**Four-axis tabletop SCARA robot arm, 500 mm reach, 8 kg payload**

**Who needs it, and why**
- Small automation builders who pick, place, insert and dispense behind a guard.
- It sells through dealers, who install and repair it with hand tools.

**What it must do**
- Reach 500 mm, carry 8 kg, and press down with 150 N.
- Work as close as 180 mm to its shoulder axis, and swing at least 120° each way.
- Vertical stroke of 180 mm or more, down to the mounting face or lower.
- Turn the tool at least 300° each way.
- Tool speeds: 5.5 m/s in the plane, 1 m/s vertically, 1,800°/s in rotation. With full payload, top speed within 0.4 s.
- Repeat within ±0.03 mm in the plane.
- On power loss, neither drop nor turn the load, and keep its position count. The load can be freed by hand.

**What it must fit**
- Table: four M8 bolts, 160 mm along the arm and 155 mm across.
- Tools: a 20 mm h7 shaft with a 1 mm flat, at least 25 mm of grip and a 12 mm way through.
- Customer's lines to the outer link: two 6 mm air tubes, one 4 mm, a network line and a 15-pin socket.
- Controller in a separate cabinet; 230 V, 900 W of motor power.

**Limits**
- Table space 340 × 210 mm for the base, without mating plugs.
- Height 650 mm at most, with the tool raised.
- Mass 25 kg at most.
- Indoors, IP20.

**Business**
- 800 a year.
- A mid-priced product: cost counts, but not ahead of accuracy.
- We are a machine builder with our own machining and hand assembly. Tooling must pay back at this volume, and nobody should thread or terminate cables on the robot.

The designer's answer:

**What the brief means in loads**

The SCARA's two upright joints carry no gravity torque, so acceleration sizes their motors. I allow 7 kg for the outer arm and 3.5 kg for the inner.

- Inertia about the shoulder, stretched: 8 × 0.5² = 2.0, plus about 1.0 for the arms, gives 3 kg m². About the elbow: 8 × 0.3² + 0.3 = 1 kg m².
- Lift: payload and quill weigh about 8.5 × 9.81 = 83 N. Pressing needs 150 N.
- At full speed and stretch the payload is flung outward at about 93 m/s², or 8 × 93 ≈ 740 N. With the arms' own pull and weight I take 1.1 kN sideways and 150 N m of tilt at the shoulder.

**1. Move only the tool shaft up and down**

A column that lifts the whole arm would carry 10.5 kg of links besides the payload, more than doubling the lifted weight. I put the lift at the nose.

One hollow shaft, 20 mm with a 14 mm bore, is both ball screw and ball spline. Turning the screw nut lifts it; turning the spline nut rolls it. Both motors stay fixed in the outer arm. A separate screw beside a spline shaft would need a travelling carriage and another bearing to join the two.

The shaft is 409 mm long and moves 206 mm between bumpers, 200 mm of it usable. Rolling also screws the shaft up or down, so the controller turns the screw nut with it.

**2. Links of 200 and 300 mm, with a motor at each joint**

With ±150° at the elbow, the inner working radius is √(200² + 300² − 2 × 200 × 300 × cos 30°) = 161 mm. The shoulder swings ±132°.

An elbow motor in the base would take 0.85 kg off the elbow: 0.85 × 0.2² = 0.03 kg m², one per cent of the shoulder's inertia. That doesn't pay for a belt through the inner arm.

**3. Strain wave reducers, because backlash shows at 500 mm**

One arcminute of play in a planetary gearbox moves the tool 500 × 0.00029 = 0.15 mm. So both joints have strain wave units with their own crossed roller bearings.

- Shoulder: 400 W, 80:1. The reducer limits it to 63 N m rated and 137 N m peak.
- Elbow: 200 W, 50:1. 0.64 × 50 × 0.75 = 24 N m rated, 56 N m peak.
- Both joints speeding up together in 0.4 s ask about 92 N m of the shoulder and 1.7 × 16 + 1.0 × 26 = 53 N m of the elbow, before rotor inertia. The elbow is tight, and falls short when bent (section 9).

Twelve M4 screws on a 102 mm circle drive the inner arm: 137 / 0.051 / 12 = 224 N each.

**4. Belts at the nose, and two brakes**

The lift's 200 W motor drives the screw nut by 20 and 30 teeth. 0.64 × 1.5 × 0.85 × 2π / 0.02 = 256 N, against 150 N needed.

The roll's 100 W motor needs 13.2:1. In one stage a 20-tooth, 3 mm pinion would want a 264-tooth pulley, 252 mm across, in an arm 125 mm wide. Two stages, 20 to 90 and 15 to 44 teeth, fit. The peak of 11 N m would turn an 8 kg, 150 mm square load (0.03 kg m²) up to speed in about 0.1 s. It pulls 11 / 0.035 = 314 N in the second belt, which bears 360 N.

With only the screw nut braked, the load would still turn the spline nut and screw itself down. The roll motor therefore has a brake too. One button releases both, and the operator must hold the load first. The lift and roll drives short their motors' windings whenever they are off, through relays that close without power, so that a load let go sinks slowly; its speed has to be measured.

**5. Cables over the arm, made up on the bench**

The reducers' centres are taken by 14 mm motor shafts, so an 18 mm bundle can't pass there. Hollow joints would push both motors aside and add belts.

A 38 mm conduit arches from the base to a swivel 15 mm behind the elbow axis. Under it the bundle runs free for 455 mm in a loop, which spreads the elbow's twist: 150 / 0.455 = 330° a metre. Two clips then hold it.

A slot in the base's roof, open to the rear, lets the finished harness slide in. The motors' 230 V lines and the low-voltage signals enter by separate connectors of different size.

**6. Shapes that suit 800 a year**

- Base: 6063 extrusion, 243 mm long. Its section is constant, so one die and a saw replace a casting. Roof 14 mm for threads and stop pins, sides 6 mm.
- Both arms: A356 gravity die castings with 2° draft. Milling from solid would turn most of each block into chips. The inner arm is 54 mm deep with a 5 mm skin; 150 N m stresses its section by less than 20 MPa.
- Shoulder and elbow rings, motor flanges, idler shaft and collars: turned. The shoulder ring's two pilots are bored in one chucking.
- Large pulleys: turned from toothed bar, which saves cutting teeth.
- Nut support, idler bracket and cap, motor stool, conduit block: milled 6061.
- Plates, legs and harness bracket: laser-cut sheet, folded where needed.
- Covers: moulded ABS, the main one 3 mm thick. A narrow rear cover stays under the swivel, so the main cover lifts off with the harness in place.
- Bought: motors with absolute encoders, reducers, screw spline, belts, small pulleys, bearings, connectors, conduit.

**7. Order of assembly**

1. Screw reducer and motor unit to the shoulder ring; lower them into the base.
2. Build the elbow drive on the outer arm. Fit the inner arm, then join the two.
3. Fit the spline nut, then the roll motor and idler with their belts. Tension the second belt, then the first.
4. Lower shaft, screw nut and support onto two dowels. Hook the lift motor into its belt and draw it back.
5. Close the nose from below and fit the collars. Fit the legs and the harness, with the rear cover before the user panel, then the end plates and the main cover.

**8. Service**

- The elbow motor lifts out with its wave generator by three M4 screws, arms still joined, once the covers, panel, harness bracket and legs round it are off.
- The shoulder motor is worse: the inner arm and shoulder module come off first.
- Changing the second roll belt needs no press, but the lift drive and nut support must come off, because the belt rings the shaft.
- Two lithium cells keep the turn counts and are changed one at a time.

**9. Check against the brief**

- Reach 500 mm: met. Inner radius 161 mm and swing ±132°: met, except that the folded arm can't work behind the base, where the conduit rises; the controller must keep it out of there. The stronger stops called for below must leave 120° at the shoulder and 145° at the elbow, where the inner radius is 178 mm.
- Payload 8 kg: to be tested. The lift carries it; the moments on the reducers' bearings and the spline nut must be checked against their data sheets.
- Press 150 N: met, 250 N rated.
- Stroke 200 mm, to 45 mm below the mounting face: met. Tool turn ±360°: met.
- Plane speed: 6.5 × 0.5 + 10.3 × 0.3 = 6.3 m/s, met with the shaft raised, missed with 8 kg on about the lowest 70 mm of the stroke. At the bottom the tip hangs 248 mm below its nut and 740 N would bend it about 3 mm. So the controller slows the arms wherever the load would bend the shaft by more than 0.8 mm: 8 kg at the bottom moves at half speed, 3.2 m/s, where pull and bend fall to a quarter. 5.5 m/s would bend the shaft 3 × (5.5 / 6.3)² = 2.3 mm there, and 0.8 mm with 248 × (0.8 / 2.3)^(1/3) = 174 mm hanging, so the speed is missed below that. A load whose centre lies under the tip bends the shaft more, and the controller must reckon with that depth. Will the buyer accept that? A stiffer shaft means a larger screw, spline and nose.
- Vertical 1.1 m/s (1 asked) and roll 2,000°/s (1,800 asked): met. At 6,000 rpm the motors would give 6,000 / 1.5 / 60 × 0.02 = 1.3 m/s and 6,000 × 6 / 13.2 = 2,700°/s.
- Full speed in 0.4 s: to be tested with the arm stretched, where the elbow has almost nothing spare; missed with the elbow bent square. There the payload's pull adds 8 × 0.3 × 0.2 × 6.5² = 20 N m, and 16 + 26 + 20 = 62 N m exceeds the 56 N m peak. That takes a larger elbow reducer, or the buyer's leave to start more slowly.
- Repeatability: to be tested.
- Power loss: both brakes close and the counts are kept; met. The lift brake gives 0.64 × 1.5 = 0.96 N m at the nut, against 83 × 0.02 / 2π = 0.26 N m; the roll brake gives 0.32 × 13.2 = 4.2 N m against the same. How far a moving load runs on has to be tested. Shoulder and elbow have no brakes and coast to rest. Freeing the load by hand: met. The release button needs the cabinet's 24 V, so with the mains off a 24 V, 1.2 Ah battery in the cabinet feeds the button's line, and nothing else. Both brakes draw 0.29 + 0.26 = 0.55 A, which it can give for at most 1.2 / 0.55 = 2 hours.
- Table bolts, 29 mm tool seat (25 asked), 14 mm bore (12 asked) and customer's lines: met.
- Motor power 400 + 200 + 200 + 100 = 900 W at 230 V: met.
- Base 182 mm wide (210 allowed) and under 300 mm long with its connectors (340 allowed): met. Height 135 + 409 + 23 = 567 mm (650 allowed): met.
- Mass: estimated at 19 kg; the pieces may come nearer 21 kg with cables. Either passes the 25 kg limit; weigh the first.
- IP20: to be tested.
- Hand tools: met. The idler's bearings are pressed, so dealers get the idler in its bracket as one spare, with its bearings fitted. The stop pins are pressed too, but have a thread in their tops: a screw and a piece of tube pull them out, and a hammer drives new ones in, with the arm propped up. No cable work on the robot: met. Tooling payback and cost: not costed, and must be before dies and moulds are ordered.

One more trade-off: the joint buffers cushion only a slow overrun. A full-speed crash brings ½ × 3 × 6.5² = 63 J at the shoulder, too much for a 20 mm sleeve. The controller must prevent it, and the stops are replaced after a hard hit. In a power cut the controller can't, and there the stops miss what is needed. Both joints' stops must be made to halt the loaded arm from full speed with both joints turning, when the load alone carries ½ × 8 × 6.3² = 159 J; their size has to be worked out and tested, and may cost some spare swing.

The model that follows doesn't have these stronger stops yet. They hold up its release, and so do the elbow's missing torque, the sinking speed, which is still to be measured, and the buyer's answer on slowed loads.

design.py (build123d, millimetres) builds the pieces and their assembly, and ends with product, the parts list, where each made piece names the folder of its shop programs. Its other words: bodies: what moves as one, the first standing still; joins: how the copies of a body hold; joints: a tree, each at 0 in the pose drawn; stops: copies that meet at the end of a range; couples: gears, screws, belts and cables; cables: drawn only; order: each copy with the way it comes from, and how far; show: about six seconds of the product at work; stands: false if it is held, hung or bolted down; mounted: what a wall, door or bench holds; part_of: the larger machine; yearly: how many are made in a year; spec: the ratings, loads, sizes and flows of such a product; drives: what moves each axis; tools: tool points with their payload; unit: two parts of one bought reducer or screw. Part 1 of 4:

FILE: design.py
"""Four-axis tabletop SCARA robot, 500 mm reach, 8 kg payload."""

import functools
import math
from typing import NamedTuple

from build123d import *


# ---------------------------------------------------------------- axes
INNER_LINK, OUTER_LINK = 200, 300
SHOULDER_RANGE, ELBOW_RANGE, ROLL_RANGE = 132, 150, 360
LIFT_UP, LIFT_STROKE, LIFT_MARGIN = 20, 200, 3
FIT = 0.02  # clearance of a pilot, taken off the shaft
LEAD_IN = 0.5
EDGE_BREAK = 0.3  # the mill takes it off the cut outside edges of the base and both arms
PITCH = {3: 0.5, 4: 0.7, 5: 0.8, 6: 1, 8: 1.25, 12: 1, 20: 1.5, 32: 1.5}
CLEAR = {3: 3.4, 4: 4.5, 5: 5.5, 6: 6.6, 8: 9}
COUNTERBORE = {3: (6.5, 3.5), 4: (8, 4.5), 5: (9.5, 5.5)}
CLINCH_HOLE, STANDOFF_HOLE, STANDOFF_LENGTH = 5.4, 4.2, 8  # self-clinching M4 nuts and M3 standoffs
DOWEL_D, DOWEL_LENGTH, PIN_PRESS = 5, 12, 0.02  # m6 pins
DOWEL_PRESS, DOWEL_FIT, DOWEL_SLIP = DOWEL_D - PIN_PRESS, DOWEL_D + FIT, 5.1  # holes in which a dowel is fast, locates, or only clocks what a pilot centres
POINT_ANGLE = 140  # of the drills
UP, DOWN = (0, 0, 1), (0, 0, -1)
FORWARD, BACK, LEFT, RIGHT = (1, 0, 0), (-1, 0, 0), (0, 1, 0), (0, -1, 0)


class Motor(NamedTuple):
    """An AC servo motor with an absolute encoder; flange and shaft as usual for its frame."""
    frame: float
    length: float
    flange: float
    pilot: float
    circle: float
    screw: int
    shaft: float
    shaft_length: float
    side_plugs: bool = False


class Reducer(NamedTuple):
    """A silk-hat strain wave unit with its crossed roller bearing; lengths run from the circular spline's face."""
    ratio: int
    outside: float
    length: float
    hat_flange: float
    spline_outside: float
    spline_width: float
    teeth_d: float
    spline_circle: float
    output_circle: float
    screw: int
    hub_end: float
    entry: float  # the housing's bore, through which the wave generator comes in at the cup's open end
    spline_seal: tuple
    hat_seal: tuple


class Bearing(NamedTuple):
    """A deep groove ball bearing: bore, outside of the inner ring, outside, width, and the balls' diameter."""
    bore: float
    land: float
    d: float
    w: float
    ball: float


class Buffer(NamedTuple):
    """A solid urethane sleeve, stretched over a hardened pin whose top is flush with it."""
    d: float
    height: float
    pin: float
    pin_length: float


class Holes(NamedTuple):
    """Like holes: their mouths, the way they are drilled, diameter or thread, and depth. kind: drill, tap or ream."""
    points: list
    way: tuple
    d: float
    depth: float
    kind: str = "drill"
    through: bool = True
    seat: tuple = (0, 0)  # counterbore: diameter, depth
    sink: float = 0  # countersink: diameter


# ---------------------------------------------------------------- outlines and patterns
def polar(r, count, first=0, centre=(0, 0)):
    angles = [math.radians(first + 360 * k / count) for k in range(count)]
    return [(centre[0] + r * math.cos(a), centre[1] + r * math.sin(a)) for a in angles]


def both_sides(*points):
    return [(x, side * y) for x, y in points for side in (-1, 1)]


def four(x, y, centre=0):
    return both_sides((centre - x, y), (centre + x, y))


def level(points, z):
    return [(x, y, z) for x, y in points]


def oblong(x0, x1, half, r):
    """An outline is a list of circles (x, y, radius) that a string is wrapped round anticlockwise; a hollow has a negative radius."""
    return [(x0 + r, r - half, r), (x1 - r, r - half, r), (x1 - r, half - r, r), (x0 + r, half - r, r)]


def filleted(corners):
    """The outline of an anticlockwise polygon whose corners (x, y, radius) are rounded."""
    circles = []
    for before, (x, y, r), after in zip(corners[-1:] + corners[:-1], corners, corners[1:] + corners[:1]):
        a, b = (Vector(before[:2]) - (x, y)).normalized(), (Vector(after[:2]) - (x, y)).normalized()
        centre = Vector(x, y) + (a + b).normalized() * (r / math.sin(math.acos(a.dot(b)) / 2))
        circles.append((centre.X, centre.Y, math.copysign(r, b.cross(a).Z)))
    return circles


def mirrored(half):
    """The corners of a section from those of its right half."""
    return half + [(-x, y, r) for x, y, r in reversed(half)]


def grown(outline, by):
    return [(x, y, r + by) for x, y, r in outline]


def tangents(outline):
    """The straight runs of an outline, from each circle to the next."""
    runs = []
    for (x0, y0, r0), (x1, y1, r1) in zip(outline, outline[1:] + outline[:1]):
        a = math.atan2(y1 - y0, x1 - x0) - math.acos((r0 - r1) / math.hypot(x1 - x0, y1 - y0))
        runs.append(((x0 + r0 * math.cos(a), y0 + r0 * math.sin(a)), (x1 + r1 * math.cos(a), y1 + r1 * math.sin(a))))
    return runs


def face_of(outline):
    if len(outline) == 1:
        x, y, r = outline[0]
        return Face(Wire.make_circle(r, Plane((x, y, 0))))
    runs, edges = tangents(outline), []
    for (start, end), (following, _) in zip(runs, runs[1:] + runs[:1]):
        edges.append(Edge.make_line(start, end))
        if math.dist(end, following) > 1e-6:
            edges.append(Edge.make_tangent_arc(end, Vector(end) - Vector(start), following))
    return Face(Wire(edges))


# ---------------------------------------------------------------- bought drives
SHOULDER_MOTOR = Motor(60, 98, 7, 50, 70, 5, 14, 30, side_plugs=True)  # 400 W, 1.27 N m
ARM_MOTOR = Motor(60, 78, 7, 50, 70, 5, 14, 30)  # 200 W, 0.64 N m, for the elbow
LIFT_MOTOR = ARM_MOTOR._replace(length=108)  # the same with a brake
ROLL_MOTOR = Motor(40, 108, 6, 30, 46, 4, 8, 25)  # 100 W, 0.32 N m, with a brake: else the payload would screw the quill down through the braked nut
MOTOR_SEAL = (53, 1.5)  # O-ring round the shoulder motor's pilot, under the reducer's grease
PILOT_HEIGHT, ENCODER_LENGTH, TERMINAL_BOX = 3, 24, (16, 32, 18)
PLUG_PITCH, PLUG_LENGTH = 16, 34
KEY_LENGTH, KEY_FROM_END = 16, 3
KEYS = {10: (3, 1.8, 1.4), 14: (5, 3, 2.3)}  # DIN 6885 A, by the shaft's diameter: width, depth in the shaft, depth in the hub
FLAT_DEPTH = 0.5  # under set screws
SHOULDER_GEAR = Reducer(80, 110, 34, 3, 85, 10, 63.5, 77, 102, 4, 10, 64, (68, 1.5), (90, 1.5))  # size 25; its cam is 62.7 over the major axis
ELBOW_GEAR = Reducer(50, 90, 29, 2.5, 70, 8.5, 50.8, 62, 84, 3, 9, 52, (54, 1.2), (75, 1.5))  # size 20; its cam is 50.2 over the major axis
GEAR_SCREWS, GEAR_PILOT, CUP_WALL = 12, 3, 0.8
WAVE_HUB, WAVE_WASHER_T, WAVE_SCREWS = 32, 3, polar(11.5, 3, 60)
NUT_BODY, NUT_FLANGE, NUT_FLANGE_T, NUT_RING, NUT_D = 48, 64, 6, 21, 38  # rotary nuts of a 20 x 20 ball screw spline
NUT_SCREWS, NUT_PULLEY_SCREWS = polar(28, 6), polar(15, 4, 45)
SPLINE_NUT_LENGTH, SCREW_NUT_LENGTH, BUMPER_T = 59, 45, 3
IDLER_BEARING, CAP_BEARING = Bearing(10, 13.8, 22, 6, 3.2), Bearing(8, 12.5, 22, 7, 4)  # 6900, which locates the shaft, and 608, whose outer ring floats
SHAFT_PRESS = 0.005  # k5; the outer rings slide in an H7 bore
CLIP_GROOVE_W, BORE_GROOVE_D = 1.1, 23  # DIN 472 22 x 1

# ---------------------------------------------------------------- motor flanges, with which motor and wave generator go in and come out as one
FLANGE_D, FLANGE_T, FLANGE_PLAY, FLANGE_SPIGOT, FLANGE_BORE, FLANGE_SCREWS = 90, 10, 2, 6, WAVE_HUB + 4, polar(40, 3)
FLANGE_CORD, FLANGE_GROOVE = 1.5, (-4, 2.15)  # O-ring round the spigot; its groove's lower side and width

# ---------------------------------------------------------------- zero marks
# At a joint's zero a 3 mm blade enters a notch in both links, on their far side. The lift is zeroed on its lower bumper, and the roll by the quill's flat.
MARK_W, MARK_DEPTH, MARK_LENGTH, SHOULDER_MARK, ELBOW_MARK = 3, 2, 12, 65, 57.5  # the notches run outward from these radii

# ---------------------------------------------------------------- harness
BUNDLE_D, CORE_D = 18, 6  # nine leads lie loosely round an air tube
BUNDLE = {0: 3, 30: 4, 70: 5, 113: 4.5, 162: 6, 218: 5.5, 262: 4, 296: 4, 330: 4}  # each lead's angle and diameter

# ---------------------------------------------------------------- base
BASE_REAR, BASE_FRONT, BASE_HEIGHT = -158, 85, 136
BASE_SHOULDER, BASE_WAIST, FOOT_HALF, FOOT_T, FOOT_CORNER = 84, 63, 91, 15, 6
BASE_SIDE, BASE_FLOOR, BASE_ROOF = 6, 10, 14  # walls
BASE_FLANK = [(BASE_WAIST, 60, 40), (BASE_SHOULDER, 104, 70), (BASE_SHOULDER, BASE_HEIGHT, 12)]
BASE_SECTION = mirrored([(FOOT_HALF, 0, 0), (FOOT_HALF, FOOT_T, 1), (BASE_WAIST, FOOT_T, 3), *BASE_FLANK])
BASE_ROOM = mirrored([(4, 14, 3), (8, BASE_FLOOR, 2), (BASE_WAIST - BASE_SIDE, BASE_FLOOR, 10), (BASE_WAIST - BASE_SIDE, 54, 4), (53, 60, 5), (53, 69, 5),
                      (62, 72, 4), (BASE_SHOULDER - BASE_SIDE, 105, 20), (BASE_SHOULDER - BASE_SIDE, BASE_HEIGHT - BASE_ROOF, 10)])
PLATE_T = 2
PLATE_OUTLINE = filleted(mirrored([(BASE_WAIST, 1, 8), *BASE_FLANK]))
PLATE_SCREWS = [(0, 7)] + [(side * y, z) for y, z in ((56, 7), (60, 65), (75, 127)) for side in (-1, 1)]
FOOT_BOLTS = four(80, 77.5, centre=-29)
RING_SEAT, RING_D, RING_T, RING_COLLAR, RING_HEIGHT = 132, 162, 13, 138, 25
RING_SEAT_D = RING_D + 1
RING_SPIGOT, RING_SPIGOT_LENGTH, RING_MOTOR_SEAT, RING_WEB, RING_ROOM = 100, 8, -2, 10, 116
RING_SCREWS, RING_DOWEL = polar(75, 8, 22.5), [(0, 63)]
SHOULDER_MOTOR_Z = RING_SEAT + RING_MOTOR_SEAT - FLANGE_T
SHOULDER_GEAR_Z = RING_SEAT + RING_MOTOR_SEAT + RING_WEB
CONDUIT_X, CONDUIT_D, CONDUIT_BEND, CONDUIT_TOP = -135, 38, 200, 504
FITTING_THREAD, FITTING_BORE, FITTING_HEX, FITTING_HEIGHT, FITTING_COLLAR = 32, 27, 41, 26, 3  # M32 x 1.5
GROMMET_LENGTH, GROMMET_SEAT, GROMMET_FLANGE_T, GROMMET_SQUEEZE, GROMMET_SPREAD = 15, 36, 2, 0.4, 1.4  # it holds the leads so many times further apart
HARNESS_WAY = 28  # a slot in the roof, under the conduit block and open to the rear plate, which the made-up harness slides into
BLOCK_OUTLINE, BLOCK_T, BLOCK_CHAMFER, BLOCK_SCREWS = oblong(-23, 23, 30, 3), 11, 1, four(16, 23)
SHOULDER_BUFFERS, SHOULDER_BUFFER = both_sides((-82.5, 55)), Buffer(20, 17, 10, 30)
BUFFER_STRETCH = 0.4
PULL_THREADS = {8: (5, 8), 10: (6, 10)}  # in the tops of the stop pins, by the pin's diameter: thread, depth
BASE_EARTH, EARTH_NOTCH = (-35, 128), (12, 6)  # its screw stands in a notch of the roof, behind the rear plate: width, depth
CONNECTOR_AT, CONNECTOR_HEX, CONNECTOR_LENGTH = (0, 44), 38, 43  # places on the rear plate are (y, z)
POWER_PINS, EARTH_PINS = polar(10, 10) + polar(4.3, 2, 45), polar(4.3, 2, 135)  # the robot connector carries only the motors' twelve phases and earth
SIGNAL_AT, SIGNAL_HEX, SIGNAL_LENGTH = (56, 100), 25, 18  # the signal connector, in the plate's far upper corner
SIGNAL_D, SIGNAL_THREAD, SIGNAL_REAR = 23, 20, 10  # M23 x 1 for the plug's coupling nut, M20 x 1.5 through the plate
SIGNAL_PINS = [(0, 0)] + polar(3.2, 6) + polar(6.2, 12, 15)
REAR_AIR, REAR_NETWORK, REAR_DSUB = [(-45, 57), (45, 33), (-45, 33)], (45, 57), (0, 95)
PORT_THREAD, PORT_HEX, PORT_BARREL = 12, 14, 16  # M12 x 1 panel parts
DSUB_SHELL, DSUB_WINDOW, DSUB_PITCH, DSUB_NOTCH = (27.5, 10.7), (28.8, 11.4), 33.3, 3.2  # D-sub shell size A to IEC 60807: rear shell, cut-out, screws
SHEET_T, SHEET_R = 1.5, 1.5
TRAY_Z, TRAY_LENGTH, TRAY_HALF, TRAY_TAB, TRAY_TAB_HEIGHT, TRAY_SCREW = 16, 124, 34, 14, 19, (27, 12)
BOARD_T, BOARD_MARGIN, BOARD_HOLE = 1.6, 4, 3.2
BASE_BOARD, BASE_BOARD_X = (92, 62), 74
CELLS_X, CELL_PEGS, CELL_PEG_D = (10, 28.5), ((-6, -23.2), (6, 23.2)), 2.6  # holders for two AA cells
BASE_BOARD_PLUGS = {"J1": (-34, 0), "J2": (-20, 0), "J3": (-8, 14)}

# ---------------------------------------------------------------- inner arm, from its underside on the shoulder axis
CAST_DRAFT, CAST_STOCK, CAST_FILLET = 2, 1.5, 1.5
INNER_Z, INNER_HEIGHT, INNER_SKIN = 158, 54, 5
INNER_OUTLINE = [(0, 0, 73.5), (92, -363, -300), (INNER_LINK, 0, 63), (92, 363, -300)]
INNER_POCKET = [(78.5, 8, 6), (131.5, 8, 6), (INNER_LINK, 0, -62), (155, 52, 6), (58, 53.5, 6), (0, 0, -72.5)]  # one of two
SHOULDER_SKIRT, SHOULDER_WELL, ELBOW_SKIRT, ELBOW_WELL = 67.5, 66.5, 57.5, 54  # radii as cast
WEB_BOTTOM, WEB_TOP = 14, 27  # as cast
SHOULDER_SEAT = SHOULDER_GEAR_Z + SHOULDER_GEAR.length - INNER_Z
GREASE_ROOM_R, GREASE_ROOM_TOP = 43, 21
CAP_D, CAP_T, CAP_SUNK, CAP_SEAT_D, CAP_SCREWS = 141, 2.5, 1, 145, polar(64, 8, 22.5)
BELLY_OUTLINE = [(54, -54, 6), (INNER_LINK, 0, 60), (54, 54, 6), (0, 0, -70)]
BELLY_SUNK, BELLY_T, BELLY_PLAY = 4, 1.5, 0.3
BELLY_SCREWS = both_sides((76, 53), (136, 53)) + [(INNER_LINK + 53.5, 0)]
STOP_BOLT, STOP_SLEEVE = (95, 0), 9
ELBOW_BUFFERS, ELBOW_BUFFER = both_sides((128, 18)), Buffer(16, 13, 8, 30)
ELBOW_RING_D, ELBOW_RING_HEIGHT = 110, 35
ELBOW_SEAT, ELBOW_RING_FLOOR, ELBOW_SPIGOT, ELBOW_SPIGOT_LENGTH, ELBOW_PLAY = 25, 10, 40, 5, 1
ELBOW_RING_SCREWS, ELBOW_DOWEL = polar(50, 8, 22.5), [(0, 50)]
ELBOW_RING_Z = INNER_Z + ELBOW_SEAT
ELBOW_GEAR_Z = ELBOW_RING_Z + ELBOW_RING_FLOOR + ELBOW_GEAR.length


# ---------------------------------------------------------------- belt drives
class Tooth(NamedTuple):
    """A round belt tooth: pitch; the belt's back and land, from its cord; depth and radius of the pulley's groove, and the radius at its mouth."""
    pitch: float
    back: float
    land: float
    depth: float
    r: float
    mouth: float


class Belt(NamedTuple):
    """Teeth of the driving pulley, the driven pulley and the belt; its width and its height over the floor."""
    tooth: Tooth
    small: int
    large: int
    teeth: int
    width: float
    z: float


class Pinion(NamedTuple):
    """A bought, flanged driving pulley: bore, width between the flanges, their thickness, the hub's diameter if it has one, and its set screws' thread."""
    belt: Belt
    bore: float
    face: float
    flange: float
    hub: float = 0
    screw: int = 0


def pitch_r(teeth, tooth):
    return teeth * tooth.pitch / (2 * math.pi)


def tip_r(teeth, tooth):
    return pitch_r(teeth, tooth) - tooth.land


def span(belt):
    """The centre distance at which a belt is taut."""
    step, c = pitch_r(belt.large - belt.small, belt.tooth), belt.teeth * belt.tooth.pitch / 2
    for _ in range(20):
        a = math.asin(step / c)
        c = ((belt.teeth - (belt.small + belt.large) / 2) * belt.tooth.pitch / 2 - step * a) / math.cos(a)
    return c


def toothed(teeth, tooth):
    """The outline of a pulley, whose grooves the belt's teeth fill from flank to flank."""
    tip = tip_r(teeth, tooth)
    side = math.degrees(math.asin((tooth.r + tooth.mouth + FIT) / (tip - tooth.mouth)))
    grooves = zip(polar(tip - tooth.mouth, teeth, -side), polar(tip - tooth.depth + tooth.r, teeth), polar(tip - tooth.mouth, teeth, side))
    return [(x, y, r) for groove in grooves for (x, y), r in zip(groove, (tooth.mouth, -tooth.r, tooth.mouth))]


HTD_3M, HTD_5M = Tooth(3, 0.8, 0.38, 1.28, 0.92, 0.3), Tooth(5, 1.17, 0.57, 2.16, 1.52, 0.45)
LIFT_BELT = Belt(HTD_5M, 20, 30, 85, 9, 296.5)
FIRST_BELT = Belt(HTD_3M, 20, 90, 140, 15, 245.5)  # it bears 168 N; the peak torque pulls 100. Set to 40 N a run, it loads the motor's shaft with 77 N
SECOND_BELT = Belt(HTD_5M, 15, 44, 64, 20, 267.5)  # it bears 360 N; the roll's peak torque pulls 314
LIFT_X = OUTER_LINK - span(LIFT_BELT)
IDLER_X = OUTER_LINK - span(SECOND_BELT)
ROLL_X = IDLER_X - span(FIRST_BELT)
LIFT_PINION = Pinion(LIFT_BELT, LIFT_MOTOR.shaft, 10.3, 1.2, 26, 4)
ROLL_PINION = Pinion(FIRST_BELT, ROLL_MOTOR.shaft, 16.3, 1.2, screw=3)  # without a hub, so that the belt runs close to the motor's bearing
IDLER_PINION = Pinion(SECOND_BELT, IDLER_BEARING.bore, 22, 1.5)
PINION_HUB_LENGTH, PINION_RIM, BELT_LEAD_IN = 7.5, 2.3, 1

# ---------------------------------------------------------------- outer arm, from its underside on the elbow axis
OUTER_Z, OUTER_HEIGHT = 230, 48
OUTER_OUTLINE = [(0, 0, 62.5), (298.5, 0, 53.5)]  # at the rim
BOSS_OUTLINE, BOSS_DEPTH, LUG_OUTLINE = OUTER_OUTLINE[:1], 11, oblong(45, 82.5, 9, 4)  # the rear wall runs on down into the boss
OUTER_WALL, OUTER_FLOOR, POST_R = 4.5, 5, 5.5
RIM_Z = OUTER_Z + OUTER_HEIGHT
FLANGE_SEAT, ELBOW_GEAR_SEAT = 3, ELBOW_GEAR_Z - OUTER_Z
SPLINE_SEAT, SPLINE_BOSS_R, HATCH_WINDOW_R = 13, 32.5, 16
HATCH_OUTLINE, HATCH_T, HATCH_HOLE = [(234, 0, 28), (298, 0, 40)], 5, 50
HATCH_SCREWS, NUT_COVER_SCREWS = both_sides((250, 19)), both_sides((0, 33.5))
NUT_COVER_STEPS, NUT_COVER_WALL, NUT_COVER_HOLE, NUT_COVER_EAR = ((28, 10), (25, 28)), 2, 40, 5.5  # steps: radius, depth
MOTOR_PLATE_T, MOTOR_PLATE_R, MOTOR_PLATE_CORNER = 4, 4, 3
TAKE_UP, HOOK_TRAVEL = 2, 8  # a slide's travel to tighten its belt; a motor's the other way, so that the belt passes its pulley's flange
TAB_WIDTH, TAB_DEPTH, TAB_SCREW, TAB_ROOT = 12, 15, 10, 17  # its bend begins so far behind the post, clear of the slot
ROLL_SEAT, ROLL_PLATE, ROLL_POSTS = 28, (32, 35), (21.5, 29)  # half sizes
LIFT_PLATE, LIFT_POSTS = (32, 47), (16, 41)  # half sizes
LIFT_MOUTH = (25, 19, 15)  # the plate is open toward the quill and is lowered past the belt: depth behind the motor's axis, half width, radius
STOOL_HEIGHT, STOOL_WAY, STOOL_WAY_HEIGHT = 28, 40, 22
IDLER_SEAT, IDLER_POSTS, IDLER_SWEEP, IDLER_INSET = 25.5, both_sides((-29, 46), (30, 44)), 5, 2  # the posts are faced so far to each side, and so far in from the wall
IDLER_RAIL_T, IDLER_MARGIN, IDLER_WAY, IDLER_FLOOR = 9, (7, 4.25), 27, -1  # two rails with their margins round the screws; half width and floor of the belt's way between them
IDLER_BOSS_D, IDLER_LIP = 68, (19, 1)  # the boss hangs in the pulley's recess; bore and thickness of the lip under its bearing
IDLER_SPACERS, CAP_WASHER = ((13, 3), (12, 2)), (12, 3)  # under and over the pinion, and on the shaft's end: outside, length
IDLER_BELT = SECOND_BELT.z - OUTER_Z - IDLER_SEAT  # over the bracket's seat
IDLER_GAP = [IDLER_BELT + side * (IDLER_PINION.face / 2 + IDLER_PINION.flange + length) for side, (_, length) in zip((-1, 1), IDLER_SPACERS)]  # between the bearings, which straddle the belt
IDLER_BOTTOM, IDLER_TOP = IDLER_GAP[0] - IDLER_BEARING.w, IDLER_GAP[1] + CAP_BEARING.w
IDLER_CAP, IDLER_CAP_DECK, IDLER_CAP_SCREWS, IDLER_CAP_DOWELS = (15, 44), 9, both_sides((0, 38)), both_sides((-8, 32))  # half sizes
IDLER_CAP_HEIGHT = (IDLER_GAP[1] + IDLER_TOP + IDLER_CAP_DECK) / 2 - IDLER_RAIL_T
IDLER_FRONT = IDLER_POSTS[-1][0] + IDLER_MARGIN[0]
JACK_POSTS, JACK_POST_R = both_sides((53, 37)), 4  # two screws push the bracket off these ribs
IDLER_FLANGE_D, IDLER_FLANGE_T, IDLER_COLLAR, IDLER_SCREWS = 28, 4.5, 2, polar(10, 4, 45)
IDLER_PULLEY_W, IDLER_PULLEY_WEB, IDLER_PULLEY_RECESS = 18, 3, 74
IDLER_SHAFT_TOP = IDLER_TOP - IDLER_BOTTOM - 0.5  # short of the bearing's face, so that the end screw clamps rings, spacers and pulley
IDLER_SHAFT_STEP = IDLER_SHAFT_TOP - CAP_BEARING.w - IDLER_SPACERS[1][1]
NUT_PULLEY_BORE, NUT_PULLEY_PILOT, NUT_PULLEY_LIP = 22, 2.5, 40.5
SPLINE_PULLEY_W, SPLINE_PULLEY_WEB, SPLINE_PULLEY_RECESS = 22, 9, 56
SCREW_PULLEY_W, PULLEY_FLANGE_D, PULLEY_FLANGE_T = 11, 50, 2
SUPPORT_HEIGHT, SUPPORT_FOOT_T, SUPPORT_X, SUPPORT_POSTS = 45, 14, -6, (15, 43.5)
SUPPORT_SCREWS, SUPPORT_DOWELS = four(*SUPPORT_POSTS, SUPPORT_X), both_sides((SUPPORT_X, SUPPORT_POSTS[1]))  # the dowels put the screw nut on the spline nut's axis
SUPPORT_BODY = [(-28, -28, 6), (0, 0, 34), (-28, 28, 6)]
SUPPORT_FOOT = [(-28, -SUPPORT_POSTS[1], 6), (*SUPPORT_SCREWS[2], 6), SUPPORT_BODY[1], (*SUPPORT_SCREWS[3], 6), (-28, SUPPORT_POSTS[1], 6)]
SUPPORT_WAYS = ((38, 3, 60), (26.5, 28, 0))  # for the spline pulley and the lift belt: half width, height, end
LEG_X, LEG_Y, LEG_FOOT, LEG_FLANGE, LEG_HALF = 41, 38, 17, 16, (20, 32)
LEG_FLARE, LEG_WINDOW, LEG_FOOT_SCREW, LEG_TOP_SCREW = (25, 60), (12, 25), (11, 11), (24, 10)  # the window, behind the board: half sizes
CLAMP_Z, CLAMP_HALF, CLAMP_SIDE, CLAMP_SCREW = 328, 21, 21, (12, 13)  # the harness bracket: its top, half length, and the depth of its sides and their screws
P_CLIPS = [(-12, 24), (4, 24)]  # on the bracket
LOOP_X, LOOP_Z, LOOP_R = 17, 390, 49  # the free loop of the harness, under the panel
LOOP_DRIFT = (-2, -3, -3, 0, 5, 11, 17, 22, 24, 24, 24)  # how far aside it lies at each eighth of a turn
ARM_BOARD, ARM_BOARD_Z = (58, 68), 121
ARM_BOARD_PLUGS = {"J1": (0, 24), "J2": (-18, 12), "J3": (0, -18), "J4": (18, -18), "J5": (20, -8), "J6": (20, 0), "J7": (20, 8), "J8": (20, 16)}
ARM_EARTH = (75, 50)
PANEL_Z, PANEL_T, PANEL_OUTLINE = 453, 3, [(-8, 0, 33.6), (147, -31, 2.6), (147, 31, 2.6)]
PANEL_DSUB, PANEL_AIR, PANEL_NETWORK = (138, 0), [(98, -10.5), (98, 10.5), (116, -10.5)], (116, 10.5)  # their plugs stand beyond the swivel's reach
PANEL_LAMP, PANEL_BUTTON, LAMP_HEIGHT = (70, -10.5), (70, 10.5), 15
SWIVEL_X, SWIVEL_D, SWIVEL_BEND, SWIVEL_NUT, SWIVEL_BEAD, SWIVEL_SCREWS = -15, 32, 32, (45, 30), 2, both_sides((0, 26))
SWIVEL_FLANGE_T, SWIVEL_SOCKET, SWIVEL_HOLE, SWIVEL_LINER, SWIVEL_RANGE = 5, (38, 15), 30, 5, 170

# ---------------------------------------------------------------- quill, from its tip
QUILL_Z, QUILL_LENGTH, QUILL_D, QUILL_LEAD, QUILL_BORE = 135, 409, 20, 20, 14  # the tool seat is 20 h7
QUILL_TRACK_R, QUILL_TRACK_DEPTH, QUILL_THREAD_START, QUILL_TURNS, QUILL_SPLINES = 1.6, 1.1, 47, 19, polar(10.6, 3, 90)  # the ball track runs out at the top
COLLAR_D, COLLAR_T = 36, 10
COLLAR_SLIT, COLLAR_SCREW_X, COLLAR_SCREW_SEAT, COLLAR_NOTCH = 1.2, 14, 3.5, 7.5
SNAP_WIRE, SNAP_GAP, SNAP_SEAT_D, SNAP_SEAT = 2, 4, 22.2, 2.5  # DIN 7993 A 20; the upper collar bears on the ring and shuts it in its groove
SPLINE_NUT_Z, SCREW_NUT_Z = 200, LIFT_BELT.z + SCREW_PULLEY_W / 2  # their lower ends
LIFT_RANGE = (LIFT_UP - LIFT_STROKE - LIFT_MARGIN, LIFT_UP + LIFT_MARGIN)
BUMPER_LEVELS = (SPLINE_NUT_Z - BUMPER_T, SCREW_NUT_Z + SCREW_NUT_LENGTH)
COLLAR_LEVELS = (BUMPER_LEVELS[0] - LIFT_RANGE[1] - COLLAR_T, BUMPER_LEVELS[1] + BUMPER_T - LIFT_RANGE[0])
SNAP_Z = COLLAR_LEVELS[1] + COLLAR_T - SNAP_SEAT + SNAP_WIRE / 2 - QUILL_Z

# ---------------------------------------------------------------- cover, from its rim on the elbow axis
COVER_HEIGHT, COVER_WALL, COVER_BAND_HEIGHT = 192, 3, 36
COVER_DRAFT = 0.6  # the walls stand upright on the robot
COVER_BAND = [(4, 0, 62.5), (OUTER_LINK, 0, 54.5)]
COVER_STEP_X, COVER_STEP_R, COVER_HOLLOW, COVER_NOSE = 67, 8, (95, 79, -28), (310, 0, 39.3)
ROOF_FLAT, ROOF_R, ROOF_EDGE, COVER_COVE = 114, 356, 3.5, 3
TURRET_R, TURRET_TOP, TURRET_DRAFT, TURRET_BLEND, NECK_R = 27, 176, 2.5, 8, 24
COVER_SLOTS, COVER_REAR_SCREW, SLOT_R, SLOT_FLOOR = both_sides((120.5, 54.3), (331.4, 37.4)), (-58.5, 0), 4.3, 10
COVER_WELL = grown(PANEL_OUTLINE, 0.4)  # it closes round the panel's edge and takes the conduit's side pull off the legs
WELL_BOTTOM = PANEL_Z + 0.8 - RIM_Z
REAR_HALF, REAR_LAP, REAR_PLAY = 24, 3, 0.3  # the rear cover stays under the swivel, and the cover lifts off past both
REAR_LEAN = 3  # of the seams between the covers, along which the halves of both moulds shut on each other
COVER_FILLET, WELL_FILLET = COVER_WALL / 2, COVER_WALL / 4  # of the inside corners, and of the well's root, over which the roof must not sink


# ---------------------------------------------------------------- hole patterns
def spline_screws(gear):
    return polar(gear.spline_circle / 2, GEAR_SCREWS, 180 / GEAR_SCREWS)


BASE_HOLES = {
    "feet": Holes(level(FOOT_BOLTS, 0), UP, CLEAR[8], FOOT_T),
    "locating": Holes(level([(60, -42), (-130, 42)], 0), UP, 6, BASE_FLOOR, "ream"),  # 6 H7
    "earth": Holes([(BASE_REAR + EARTH_NOTCH[1], *BASE_EARTH)], FORWARD, 4, 9, "tap", False),
    "ring": Holes(level(RING_SCREWS, RING_SEAT), DOWN, 5, 11, "tap"),
    "dowel": Holes(level(RING_DOWEL, RING_SEAT), DOWN, DOWEL_SLIP, 10),
    "buffers": Holes(level(SHOULDER_BUFFERS, BASE_HEIGHT), DOWN, SHOULDER_BUFFER.pin - PIN_PRESS, BASE_ROOF, "ream"),
    "block": Holes(level([(CONDUIT_X + x, y) for x, y in BLOCK_SCREWS], BASE_HEIGHT), DOWN, 4, BASE_ROOF, "tap"),
    "front plate": Holes([(BASE_FRONT, y, z) for y, z in PLATE_SCREWS], BACK, 4, 10, "tap", False),
    "rear plate": Holes([(BASE_REAR, y, z) for y, z in PLATE_SCREWS], FORWARD, 4, 10, "tap", False),
}
RING_HOLES = {
    "base": Holes(level(RING_SCREWS, RING_T), DOWN, CLEAR[5], RING_T, seat=COUNTERBORE[5]),
    "reducer": Holes(level(spline_screws(SHOULDER_GEAR), RING_MOTOR_SEAT), UP, CLEAR[4], RING_WEB, seat=COUNTERBORE[4]),
    "flange": Holes(level(FLANGE_SCREWS, RING_MOTOR_SEAT), UP, 4, RING_WEB, "tap"),
    "dowel": Holes(level(RING_DOWEL, 0), UP, DOWEL_PRESS, DOWEL_LENGTH / 2, "ream", False),
}
BLOCK_HOLES = {
    "screws": Holes(level(BLOCK_SCREWS, BLOCK_T), DOWN, CLEAR[4], BLOCK_T, seat=COUNTERBORE[4]),
    "fitting": Holes([(0, 0, BLOCK_T)], DOWN, FITTING_THREAD, BLOCK_T, "tap"),
}
INNER_HOLES = {
    "reducer": Holes(level(polar(SHOULDER_GEAR.output_circle / 2, GEAR_SCREWS), WEB_TOP), DOWN, CLEAR[4], WEB_TOP - SHOULDER_SEAT, seat=(8, 1)),
    "cap": Holes(level(CAP_SCREWS, INNER_HEIGHT - CAP_SUNK), DOWN, 3, 7, "tap", False),
    "buffers": Holes(level(ELBOW_BUFFERS, INNER_HEIGHT), DOWN, ELBOW_BUFFER.pin - PIN_PRESS, ELBOW_BUFFER.pin_length - ELBOW_BUFFER.height, "ream", False),
    "dowel": Holes(level([(INNER_LINK + x, y) for x, y in ELBOW_DOWEL], ELBOW_SEAT), DOWN, DOWEL_SLIP, ELBOW_SEAT - WEB_BOTTOM),
    "elbow ring": Holes(level([(INNER_LINK + x, y) for x, y in ELBOW_RING_SCREWS], WEB_BOTTOM), UP, CLEAR[5], ELBOW_SEAT - WEB_BOTTOM, seat=(9.5, 1)),
    "belly plate": Holes(level(BELLY_SCREWS, BELLY_SUNK), UP, 3, 8, "tap", False),
    "stop": Holes(level([STOP_BOLT], BELLY_SUNK), UP, 8, 16.5, "tap", False),
}
CAP_HOLES = Holes(level(CAP_SCREWS, CAP_T), DOWN, CLEAR[3], CAP_T, sink=6.8)
ELBOW_RING_HOLES = {
    "reducer": Holes(level(polar(ELBOW_GEAR.output_circle / 2, GEAR_SCREWS), 0), UP, CLEAR[3], ELBOW_RING_FLOOR, seat=COUNTERBORE[3]),
    "arm": Holes(level(ELBOW_RING_SCREWS, 0), UP, 5, 12, "tap", False),
    "dowel": Holes(level(ELBOW_DOWEL, 0), UP, DOWEL_PRESS, DOWEL_LENGTH / 2, "ream", False),
}
FLANGE_HOLES = {
    "housing": Holes(level(FLANGE_SCREWS, FLANGE_T), DOWN, CLEAR[4], FLANGE_T),
    "motor": Holes(level(polar(ARM_MOTOR.circle / 2, 4, 45), FLANGE_T), DOWN, 5, FLANGE_T, "tap"),
}
OUTER_HOLES = {
    "reducer": Holes(level(spline_screws(ELBOW_GEAR), FLANGE_SEAT), DOWN, CLEAR[3], FLANGE_SEAT - ELBOW_GEAR_SEAT, seat=COUNTERBORE[3]),
    "flange": Holes(level(FLANGE_SCREWS, FLANGE_SEAT), DOWN, 4, FLANGE_SEAT + BOSS_DEPTH, "tap"),
    "spline nut": Holes(level([(OUTER_LINK + x, y) for x, y in NUT_SCREWS], SPLINE_SEAT), DOWN, 4, SPLINE_SEAT, "tap"),
    "idler": Holes(level([(IDLER_X + x, y) for x, y in IDLER_POSTS], IDLER_SEAT), DOWN, 4, 12, "tap", False),
    "roll plate": Holes(level(four(*ROLL_POSTS, ROLL_X), ROLL_SEAT), DOWN, 4, 11, "tap", False),
    "lift plate": Holes(level(four(*LIFT_POSTS, LIFT_X), OUTER_HEIGHT), DOWN, 4, 12.5, "tap", False),
    "support": Holes(level([(OUTER_LINK + x, y) for x, y in SUPPORT_SCREWS], OUTER_HEIGHT), DOWN, 4, 12.5, "tap", False),
    "support dowels": Holes(level([(OUTER_LINK + x, y) for x, y in SUPPORT_DOWELS], OUTER_HEIGHT), DOWN, DOWEL_PRESS, DOWEL_LENGTH / 2, "ream", False),
    "legs": Holes(level(four(LEG_FOOT_SCREW[0], LEG_Y + LEG_FOOT_SCREW[1], LEG_X), OUTER_HEIGHT), DOWN, 4, 12.5, "tap", False),
    "earth": Holes(level([ARM_EARTH], OUTER_HEIGHT), DOWN, 4, 12.5, "tap", False),
    "cover": Holes(level(COVER_SLOTS + [COVER_REAR_SCREW], OUTER_HEIGHT), DOWN, 4, 12.5, "tap", False),
    "hatch": Holes(level(HATCH_SCREWS, 0), UP, 3, OUTER_FLOOR, "tap"),
    "nut cover": Holes(level([(OUTER_LINK + x, y) for x, y in NUT_COVER_SCREWS], 0), UP, 3, 7, "tap", False),
}
HATCH_HOLES = Holes(level(HATCH_SCREWS, -HATCH_T), UP, CLEAR[3], HATCH_T, sink=6.8)
STOOL_HOLES = Holes(level(polar(LIFT_MOTOR.circle / 2, 4, 45), STOOL_HEIGHT), DOWN, CLEAR[5], STOOL_HEIGHT)
SUPPORT_HOLES = {
    "nut": Holes(level(NUT_SCREWS, SUPPORT_HEIGHT), DOWN, 4, 11.5, "tap", False),
    "feet": Holes(level(SUPPORT_SCREWS, 0), UP, CLEAR[4], SUPPORT_FOOT_T),
    "dowels": Holes(level(SUPPORT_DOWELS, SUPPORT_FOOT_T), DOWN, DOWEL_FIT, SUPPORT_FOOT_T, "ream"),
}
LIFT_PLATE_HOLES = Holes(level(polar(LIFT_MOTOR.circle / 2, 4, 45), MOTOR_PLATE_T), DOWN, 5, MOTOR_PLATE_T, "tap")
ROLL_PLATE_HOLES = Holes(level(polar(ROLL_MOTOR.circle / 2, 4, 45), MOTOR_PLATE_T), DOWN, 4, MOTOR_PLATE_T, "tap")
JACK_HOLES = Holes([(IDLER_FRONT, y, IDLER_RAIL_T / 2) for _, y in JACK_POSTS], BACK, 4, 20, "tap", False)
IDLER_BRACKET_HOLES = {
    "cap": Holes(level(IDLER_CAP_SCREWS, IDLER_RAIL_T), DOWN, 4, IDLER_RAIL_T, "tap"),
    "dowels": Holes(level(IDLER_CAP_DOWELS, IDLER_RAIL_T), DOWN, DOWEL_PRESS, DOWEL_LENGTH / 2, "ream", False),
}
IDLER_CAP_HOLES = {
    "screws": Holes(level(IDLER_CAP_SCREWS, IDLER_CAP_HEIGHT), DOWN, CLEAR[4], IDLER_CAP_HEIGHT, seat=(COUNTERBORE[4][0], 8.5)),
    "dowels": Holes(level(IDLER_CAP_DOWELS, 0), UP, DOWEL_FIT, DOWEL_LENGTH / 2 + 1, "ream", False),
}
IDLER_SHAFT_HOLES = {
    "pulley": Holes(level(IDLER_SCREWS, -IDLER_COLLAR - IDLER_FLANGE_T), UP, 3, IDLER_FLANGE_T, "tap"),
    "end": Holes([(0, 0, IDLER_SHAFT_TOP)], DOWN, 4, 10, "tap", False),
}
IDLER_PULLEY_HOLES = Holes(level(IDLER_SCREWS, -IDLER_PULLEY_WEB), UP, CLEAR[3], IDLER_PULLEY_WEB, sink=6.8)
SPLINE_PULLEY_HOLES = Holes(level(NUT_PULLEY_SCREWS, SPLINE_PULLEY_WEB), DOWN, CLEAR[4], SPLINE_PULLEY_WEB)
SCREW_PULLEY_HOLES = Holes(level(NUT_PULLEY_SCREWS, SCREW_PULLEY_W), DOWN, CLEAR[4], SCREW_PULLEY_W)
COLLAR_HOLES = {
    "head": Holes([(COLLAR_SCREW_X, -COLLAR_SCREW_SEAT, COLLAR_T / 2)], LEFT, CLEAR[4], COLLAR_SCREW_SEAT),
    "thread": Holes([(COLLAR_SCREW_X, 0, COLLAR_T / 2)], LEFT, 4, 14, "tap"),
}


def set_screw_holes(pinion):
    """Two tapped holes a quarter turn apart, in the hub or between the teeth; the first lies over the key or the flat."""
    r, z = (pinion.hub / 2, (pinion.face + PINION_HUB_LENGTH) / 2 + pinion.flange) if pinion.hub else (tip_r(pinion.belt.small, pinion.belt.tooth), 0)
    wall = r - pinion.bore / 2 + 1
    return [Holes([(r, 0, z)], BACK, pinion.screw, wall, "tap"), Holes([(0, r, z)], RIGHT, pinion.screw, wall, "tap")] if pinion.screw else []


def tab_hole(posts):
    """The thread for the tension screw in a motor plate's tab."""
    return Holes([(-posts[0] - TAB_ROOT - MOTOR_PLATE_R - MOTOR_PLATE_T, posts[1], -TAB_SCREW)], FORWARD, 4, MOTOR_PLATE_T, "tap")


def board_outline(size):
    return oblong(-size[0] / 2, size[0] / 2, size[1] / 2, 2)


def board_holes(size):
    return four(size[0] / 2 - BOARD_MARGIN, size[1] / 2 - BOARD_MARGIN)


def zero_mark(x, r):
    return [(x, r + MARK_W / 2, MARK_W / 2), (x, r + MARK_LENGTH, MARK_W / 2)]


def in_bundle(angle, spread=1):
    """Where a lead lies, from the middle of the bundle."""
    return polar(spread * (BUNDLE_D - BUNDLE[angle]) / 2, 1, angle)[0] if angle in BUNDLE else (0, 0)


def dsub_cutout():
    """The window for the rear shell, with a notch at each end for a jack post."""
    (x, y), end, notch = (size / 2 for size in DSUB_WINDOW), (DSUB_PITCH + DSUB_NOTCH) / 2, DSUB_NOTCH / 2
    corners = mirrored([(x, -y, 1.5), (x, -notch, 0.5), (end, -notch, 1.5), (end, notch, 1.5), (x, notch, 0.5), (x, y, 1.5)])
    return filleted(corners[-1:] + corners[:-1])


# ---------------------------------------------------------------- features
def lean(height, draft):
    return height * math.tan(math.radians(draft))


def slab(outline, z0, z1, mode=Mode.ADD, plane=Plane.XY):
    return extrude(plane.offset(z0) * face_of(outline), z1 - z0, dir=plane.z_dir, mode=mode)


def discs(points, d, z0, z1, mode=Mode.ADD):
    with Locations(*level(points, (z0 + z1) / 2)):
        return Cylinder(d / 2, abs(z1 - z0), mode=mode)


def disc(d, z0, z1, mode=Mode.ADD):
    return discs([(0, 0)], d, z0, z1, mode)


def hexagon(across, z0, z1, mode=Mode.ADD):
    return slab([(x, y, 0) for x, y in polar(across / math.sqrt(3), 6, 30)], z0, z1, mode)


def tapered(outline, z0, z1, draft, at=None, mode=Mode.ADD):
    """A drafted body that has its outline at height `at` (or z0) and narrows upward; with a negative draft it widens."""
    at = z0 if at is None else at
    return loft([Pos(0, 0, z) * face_of(grown(outline, -lean(z - at, draft))) for z in (z0, z1)], ruled=True, mode=mode)


def chamfered(profile):
    """The points of a turned profile; a corner (r, z, size) is chamfered."""
    points = []
    for before, corner, after in zip(profile[-1:] + profile[:-1], profile, profile[1:] + profile[:1]):
        here = Vector(corner[:2])
        cut = [here + (Vector(p[:2]) - here).normalized() * corner[2] for p in (before, after)] if len(corner) > 2 else [here]
        points += [(p.X, p.Y) for p in cut]
    return points


def turned(profile, mode=Mode.ADD):
    return revolve(Face(Wire.make_polygon([(r, 0, z) for r, z in chamfered(profile)])), Axis.Z, mode=mode)


def bore_seat(d, floor, mouth, x=0):
    """A seat with a lead-in at its mouth."""
    lead = math.copysign(LEAD_IN, mouth - floor)
    tool = turned([(0, floor), (d / 2, floor), (d / 2, mouth - lead), (d / 2 + 2 * LEAD_IN, mouth + lead), (0, mouth + lead)], Mode.PRIVATE)
    add(Pos(x, 0, 0) * tool, mode=Mode.SUBTRACT)


def drill_size(holes):
    """Diameter and full depth of the drill that makes a hole or goes before its tap or reamer."""
    if holes.kind == "tap":
        return round(holes.d - PITCH[holes.d], 1), holes.depth + (0 if holes.through else 2.5 * PITCH[holes.d])
    if holes.kind == "ream":
        return round(holes.d - 0.2, 1), holes.depth + (0 if holes.through else 1)
    return holes.d, holes.depth


def drill(*patterns):
    for holes in patterns:
        r, (core, deep), (seat_d, seat_depth) = holes.d / 2, drill_size(holes), holes.seat
        if seat_d:
            mouth = [(seat_d / 2, -0.5), (seat_d / 2, seat_depth), (r, seat_depth)]
        else:
            mouth = [(holes.sink / 2, 0), (r, holes.sink / 2 - r)] if holes.sink else [(r, 0)]
        if holes.through:
            end = [(r, holes.depth), (0, holes.depth)]
        else:
            end = [(r, holes.depth), (core / 2, holes.depth), (core / 2, deep), (0, deep + lean(core / 2, 90 - POINT_ANGLE / 2))]
        tool = turned([(0, mouth[0][1]), *mouth, *end], Mode.PRIVATE)
        add([Plane(p, z_dir=holes.way) * tool for p in holes.points], mode=Mode.SUBTRACT)


def groove_size(seal):
    """Middle radius, width and depth of an O-ring's groove: squeezed by a fifth, filled to two thirds."""
    bore, cord = seal
    return (bore + cord) / 2, round(1.45 * cord, 1), 0.8 * cord


def seal_groove(seal, z, way):
    r, width, deep = groove_size(seal)
    turned([(r - width / 2, z), (r + width / 2, z), (r + width / 2, z + way * deep), (r - width / 2, z + way * deep)], Mode.SUBTRACT)


def slot_outlines(posts, forward):
    """Slots in which a piece slides back to tighten its belt, and so far forward to slacken it."""
    return [[(x - forward, y, CLEAR[4] / 2), (x + TAKE_UP, y, CLEAR[4] / 2)] for x, y in posts]


def round_holes(points, d):
    return [[(x, y, d / 2)] for x, y in points]


def blank(outline, cutouts, thickness):
    """A flat piece of sheet with its cut-outs."""
    slab(outline, 0, thickness)
    add([slab(cutout, 0, thickness, Mode.PRIVATE) for cutout in cutouts], mode=Mode.SUBTRACT)


def key_plan(shaft, middle):
    r = KEYS[shaft][0] / 2
    return [(0, middle + side * (KEY_LENGTH / 2 - r), r) for side in (-1, 1)]


def key_seat(shaft, middle):
    slab(key_plan(shaft, middle), shaft / 2 - KEYS[shaft][1], shaft, Mode.SUBTRACT, Plane.YZ)


def hub_keyway(bore, z0, z1):
    width, _, deep = KEYS[bore]
    slab(oblong(0, bore / 2 + deep, width / 2, 0), z0, z1, Mode.SUBTRACT)


def large_pulley(belt, profile):
    """A pulley that is turned from toothed bar."""
    levels = [point[1] for point in profile]
    turned(profile)
    slab(toothed(belt.large, belt.tooth), min(levels), max(levels), Mode.INTERSECT)

# ---------------------------------------------------------------- base: made pieces
def make_base():
    with BuildPart() as base:
        slab(filleted(BASE_SECTION), BASE_REAR, BASE_FRONT, plane=Plane.YZ)
        slab(filleted(BASE_ROOM), BASE_REAR, BASE_FRONT, Mode.SUBTRACT, Plane.YZ)
        slab(oblong(BASE_REAR, BASE_FRONT, FOOT_HALF, FOOT_CORNER), 0, BASE_HEIGHT, Mode.INTERSECT)
        disc(RING_SEAT_D, RING_SEAT, BASE_HEIGHT, Mode.SUBTRACT)
        bore_seat(RING_SPIGOT, BASE_HEIGHT - BASE_ROOF - 1, RING_SEAT)
        for width, depth in ((HARNESS_WAY, BASE_ROOF), (GROMMET_SEAT, GROMMET_FLANGE_T)):
            slab([(BASE_REAR, 0, width / 2), (CONDUIT_X, 0, width / 2)], BASE_HEIGHT - depth, BASE_HEIGHT, Mode.SUBTRACT)
        width, depth = EARTH_NOTCH
        slab([(*BASE_EARTH, width / 2), (BASE_EARTH[0], BASE_HEIGHT - BASE_ROOF - width, width / 2)], BASE_REAR, BASE_REAR + depth, Mode.SUBTRACT, Plane.YZ)
        drill(*BASE_HOLES.values())
    return base.part


FRONT_PLATE_CUTOUTS = round_holes(PLATE_SCREWS, CLEAR[4])
TRAY_SCREWS = [(side * TRAY_SCREW[0], TRAY_Z + TRAY_SCREW[1]) for side in (-1, 1)]
REAR_PLATE_CUTOUTS = (FRONT_PLATE_CUTOUTS + round_holes(TRAY_SCREWS, CLEAR[4]) + round_holes([CONNECTOR_AT], FITTING_THREAD + 0.3) + round_holes([SIGNAL_AT], SIGNAL_THREAD + 0.3)
                      + round_holes(REAR_AIR + [REAR_NETWORK], PORT_THREAD + 0.3) + [[(REAR_DSUB[0] + x, REAR_DSUB[1] + y, r) for x, y, r in dsub_cutout()]])


def make_front_plate():
    with BuildPart() as plate:
        blank(PLATE_OUTLINE, FRONT_PLATE_CUTOUTS, PLATE_T)
    return plate.part


def make_rear_plate():
    with BuildPart() as plate:
        blank(PLATE_OUTLINE, REAR_PLATE_CUTOUTS, PLATE_T)
    return plate.part


def shoulder_ring_profile():
    spigot, bore, pilot = (RING_SPIGOT - FIT) / 2, SHOULDER_GEAR.entry / 2, SHOULDER_GEAR.spline_outside / 2
    recess, seat = (FLANGE_D + FLANGE_PLAY) / 2, RING_MOTOR_SEAT + RING_WEB
    return [(bore, RING_MOTOR_SEAT, 1), (recess, RING_MOTOR_SEAT), (recess, -RING_SPIGOT_LENGTH, LEAD_IN), (spigot, -RING_SPIGOT_LENGTH, 1), (spigot, 0),
            (RING_D / 2, 0, LEAD_IN), (RING_D / 2, RING_T, LEAD_IN), (RING_COLLAR / 2, RING_T), (RING_COLLAR / 2, RING_HEIGHT, LEAD_IN),
            (RING_ROOM / 2, RING_HEIGHT, LEAD_IN), (RING_ROOM / 2, seat + GEAR_PILOT), (pilot, seat + GEAR_PILOT, LEAD_IN), (pilot, seat), (bore, seat, LEAD_IN)]


def make_shoulder_ring():
    with BuildPart() as ring:
        turned(shoulder_ring_profile())
        slab(zero_mark(0, SHOULDER_MARK), RING_HEIGHT - MARK_DEPTH, RING_HEIGHT, Mode.SUBTRACT)
        drill(*RING_HOLES.values())
    return ring.part


def motor_flange_profile(gear):
    outside, spigot, pilot, bore = FLANGE_D / 2, (gear.entry - FIT) / 2, ARM_MOTOR.pilot / 2, FLANGE_BORE / 2
    floor = FLANGE_T - PILOT_HEIGHT - 0.5
    return [(bore, -FLANGE_SPIGOT, LEAD_IN), (spigot, -FLANGE_SPIGOT, LEAD_IN), (spigot, 0), (outside, 0, LEAD_IN), (outside, FLANGE_T, LEAD_IN),
            (pilot, FLANGE_T, LEAD_IN), (pilot, floor), (bore, floor, LEAD_IN)]


def flange_seal(gear):
    return round(gear.entry - 2 * FLANGE_CORD), FLANGE_CORD


def flange_groove_d(gear):
    return gear.entry - 2 * groove_size(flange_seal(gear))[2]


def motor_flange(gear):
    """It centres a motor in the bore that its wave generator passes through."""
    (low, width), root, outside = FLANGE_GROOVE, flange_groove_d(gear) / 2, gear.entry / 2
    turned(motor_flange_profile(gear))
    turned([(root, low), (outside, low), (outside, low + width), (root, low + width)], Mode.SUBTRACT)
    drill(*FLANGE_HOLES.values())


def make_shoulder_motor_flange():
    with BuildPart() as flange:
        motor_flange(SHOULDER_GEAR)
        seal_groove(MOTOR_SEAL, FLANGE_T, -1)
    return flange.part


def make_conduit_block():
    with BuildPart() as block:
        slab(BLOCK_OUTLINE, 0, BLOCK_T)
        chamfer(block.edges().group_by(Axis.Z)[-1], BLOCK_CHAMFER)
        drill(*BLOCK_HOLES.values())
    return block.part


TRAY_START = SHEET_R + 2 * SHEET_T + 0.5  # where the floor begins, clear of the tabs' bend
TRAY_CORNER = 4
TRAY_STANDOFFS = [(BASE_BOARD_X + x, y) for x, y in board_holes(BASE_BOARD)]


def make_board_tray():
    t = SHEET_T
    tab = filleted([(0, 0, SHEET_R + t), (TRAY_START, 0, 0), (TRAY_START, t, 0), (t, t, SHEET_R), (t, TRAY_TAB_HEIGHT, 0), (0, TRAY_TAB_HEIGHT, 0)])
    floor = filleted([(TRAY_START, -TRAY_HALF, 0), (TRAY_LENGTH, -TRAY_HALF, TRAY_CORNER), (TRAY_LENGTH, TRAY_HALF, TRAY_CORNER), (TRAY_START, TRAY_HALF, 0)])
    with BuildPart() as tray:
        blank(floor, round_holes(TRAY_STANDOFFS, STANDOFF_HOLE), t)
        for y in (-TRAY_HALF, TRAY_HALF - TRAY_TAB):
            slab(tab, y, y + TRAY_TAB, plane=Plane.XZ)
        drill(Holes([(0, y, z - TRAY_Z) for y, z in TRAY_SCREWS], FORWARD, CLINCH_HOLE, t))
    return tray.part


def make_board(size, pegs=()):
    with BuildPart() as board:
        blank(board_outline(size), round_holes(board_holes(size), BOARD_HOLE) + round_holes(pegs, CELL_PEG_D), BOARD_T)
    return board.part


def make_base_board():
    return make_board(BASE_BOARD, [(cell + x, y) for cell in CELLS_X for x, y in CELL_PEGS])


def make_arm_board():
    return make_board(ARM_BOARD)


WAVE_WASHER_OUTLINE = [(0, 0, WAVE_HUB / 2 + 1)]
WAVE_WASHER_CUTOUTS = round_holes([(0, 0)], CLEAR[5]) + round_holes(WAVE_SCREWS, CLEAR[3])


def make_wave_washer():
    with BuildPart() as washer:
        blank(WAVE_WASHER_OUTLINE, WAVE_WASHER_CUTOUTS, WAVE_WASHER_T)
    return washer.part


# ---------------------------------------------------------------- inner arm: made pieces
@functools.cache
def inner_arm_outside():
    """What the upper half of the die forms."""
    with BuildPart() as well:
        tapered([(0, 0, SHOULDER_WELL)], WEB_TOP, INNER_HEIGHT + 1, -CAST_DRAFT, INNER_HEIGHT)
        fillet(well.edges().group_by(Axis.Z)[0], 3)
        for x, y in CAP_SCREWS:
            tapered([(x, y, 5)], WEB_TOP, INNER_HEIGHT + 1, CAST_DRAFT, INNER_HEIGHT, Mode.SUBTRACT)
    with BuildPart() as arm:
        tapered(INNER_OUTLINE, -CAST_STOCK, INNER_HEIGHT, CAST_DRAFT, 0)
        fillet(arm.edges().group_by(Axis.Z)[-1], 1.5)
        add(well.part, mode=Mode.SUBTRACT)
        tapered([(INNER_LINK, 0, ELBOW_WELL)], WEB_TOP, INNER_HEIGHT + 1, -CAST_DRAFT, INNER_HEIGHT, Mode.SUBTRACT)
        fillet(arm.edges(Select.LAST).group_by(Axis.Z)[0], CAST_FILLET)
    return arm.part


@functools.cache
def inner_arm_room():
    """What the lower half of the die forms: the skirts round both joints, and two pockets with a rib between them."""
    low, high = -CAST_STOCK - 1, INNER_HEIGHT - INNER_SKIN
    with BuildPart() as room:
        for side in (1, -1):
            tapered([(x, side * y, r) for x, y, r in INNER_POCKET[::side]], low, high, CAST_DRAFT, 0)
        fillet(room.edges().group_by(Axis.Z)[-1], 3)
        tapered([(0, 0, SHOULDER_SKIRT)], low, WEB_BOTTOM, CAST_DRAFT, 0)
        tapered([(INNER_LINK, 0, ELBOW_SKIRT)], low, WEB_BOTTOM, CAST_DRAFT, 0)
        fillet(room.edges().filter_by(GeomType.CIRCLE).filter_by_position(Axis.Z, WEB_BOTTOM, WEB_BOTTOM), 2)
        tapered([(0, 0, GREASE_ROOM_R)], WEB_BOTTOM, GREASE_ROOM_TOP, 10)
        fillet(room.edges().filter_by_position(Axis.Z, GREASE_ROOM_TOP, GREASE_ROOM_TOP).filter_by(GeomType.CIRCLE), 2)
        tapered([(INNER_LINK, 0, ELBOW_SPIGOT / 2 - CAST_STOCK)], WEB_BOTTOM, WEB_TOP, CAST_DRAFT)
        for x, y in BELLY_SCREWS:
            boss = [(x, y, 4), (x, y + math.copysign(8, y), 4)] if y else [(x, y, 4), (x + 6, y, 4)]
            tapered(boss, low, high + 1, -CAST_DRAFT, 0, Mode.SUBTRACT)
        tapered([(*STOP_BOLT, 8)], low, high + 1, -CAST_DRAFT, 0, Mode.SUBTRACT)
        for x, y in ELBOW_BUFFERS:
            tapered([(x, y, ELBOW_BUFFER.pin), (x + 14, y, ELBOW_BUFFER.pin)], INNER_HEIGHT - 22, high + 1, -CAST_DRAFT, mode=Mode.SUBTRACT)
    return room.part
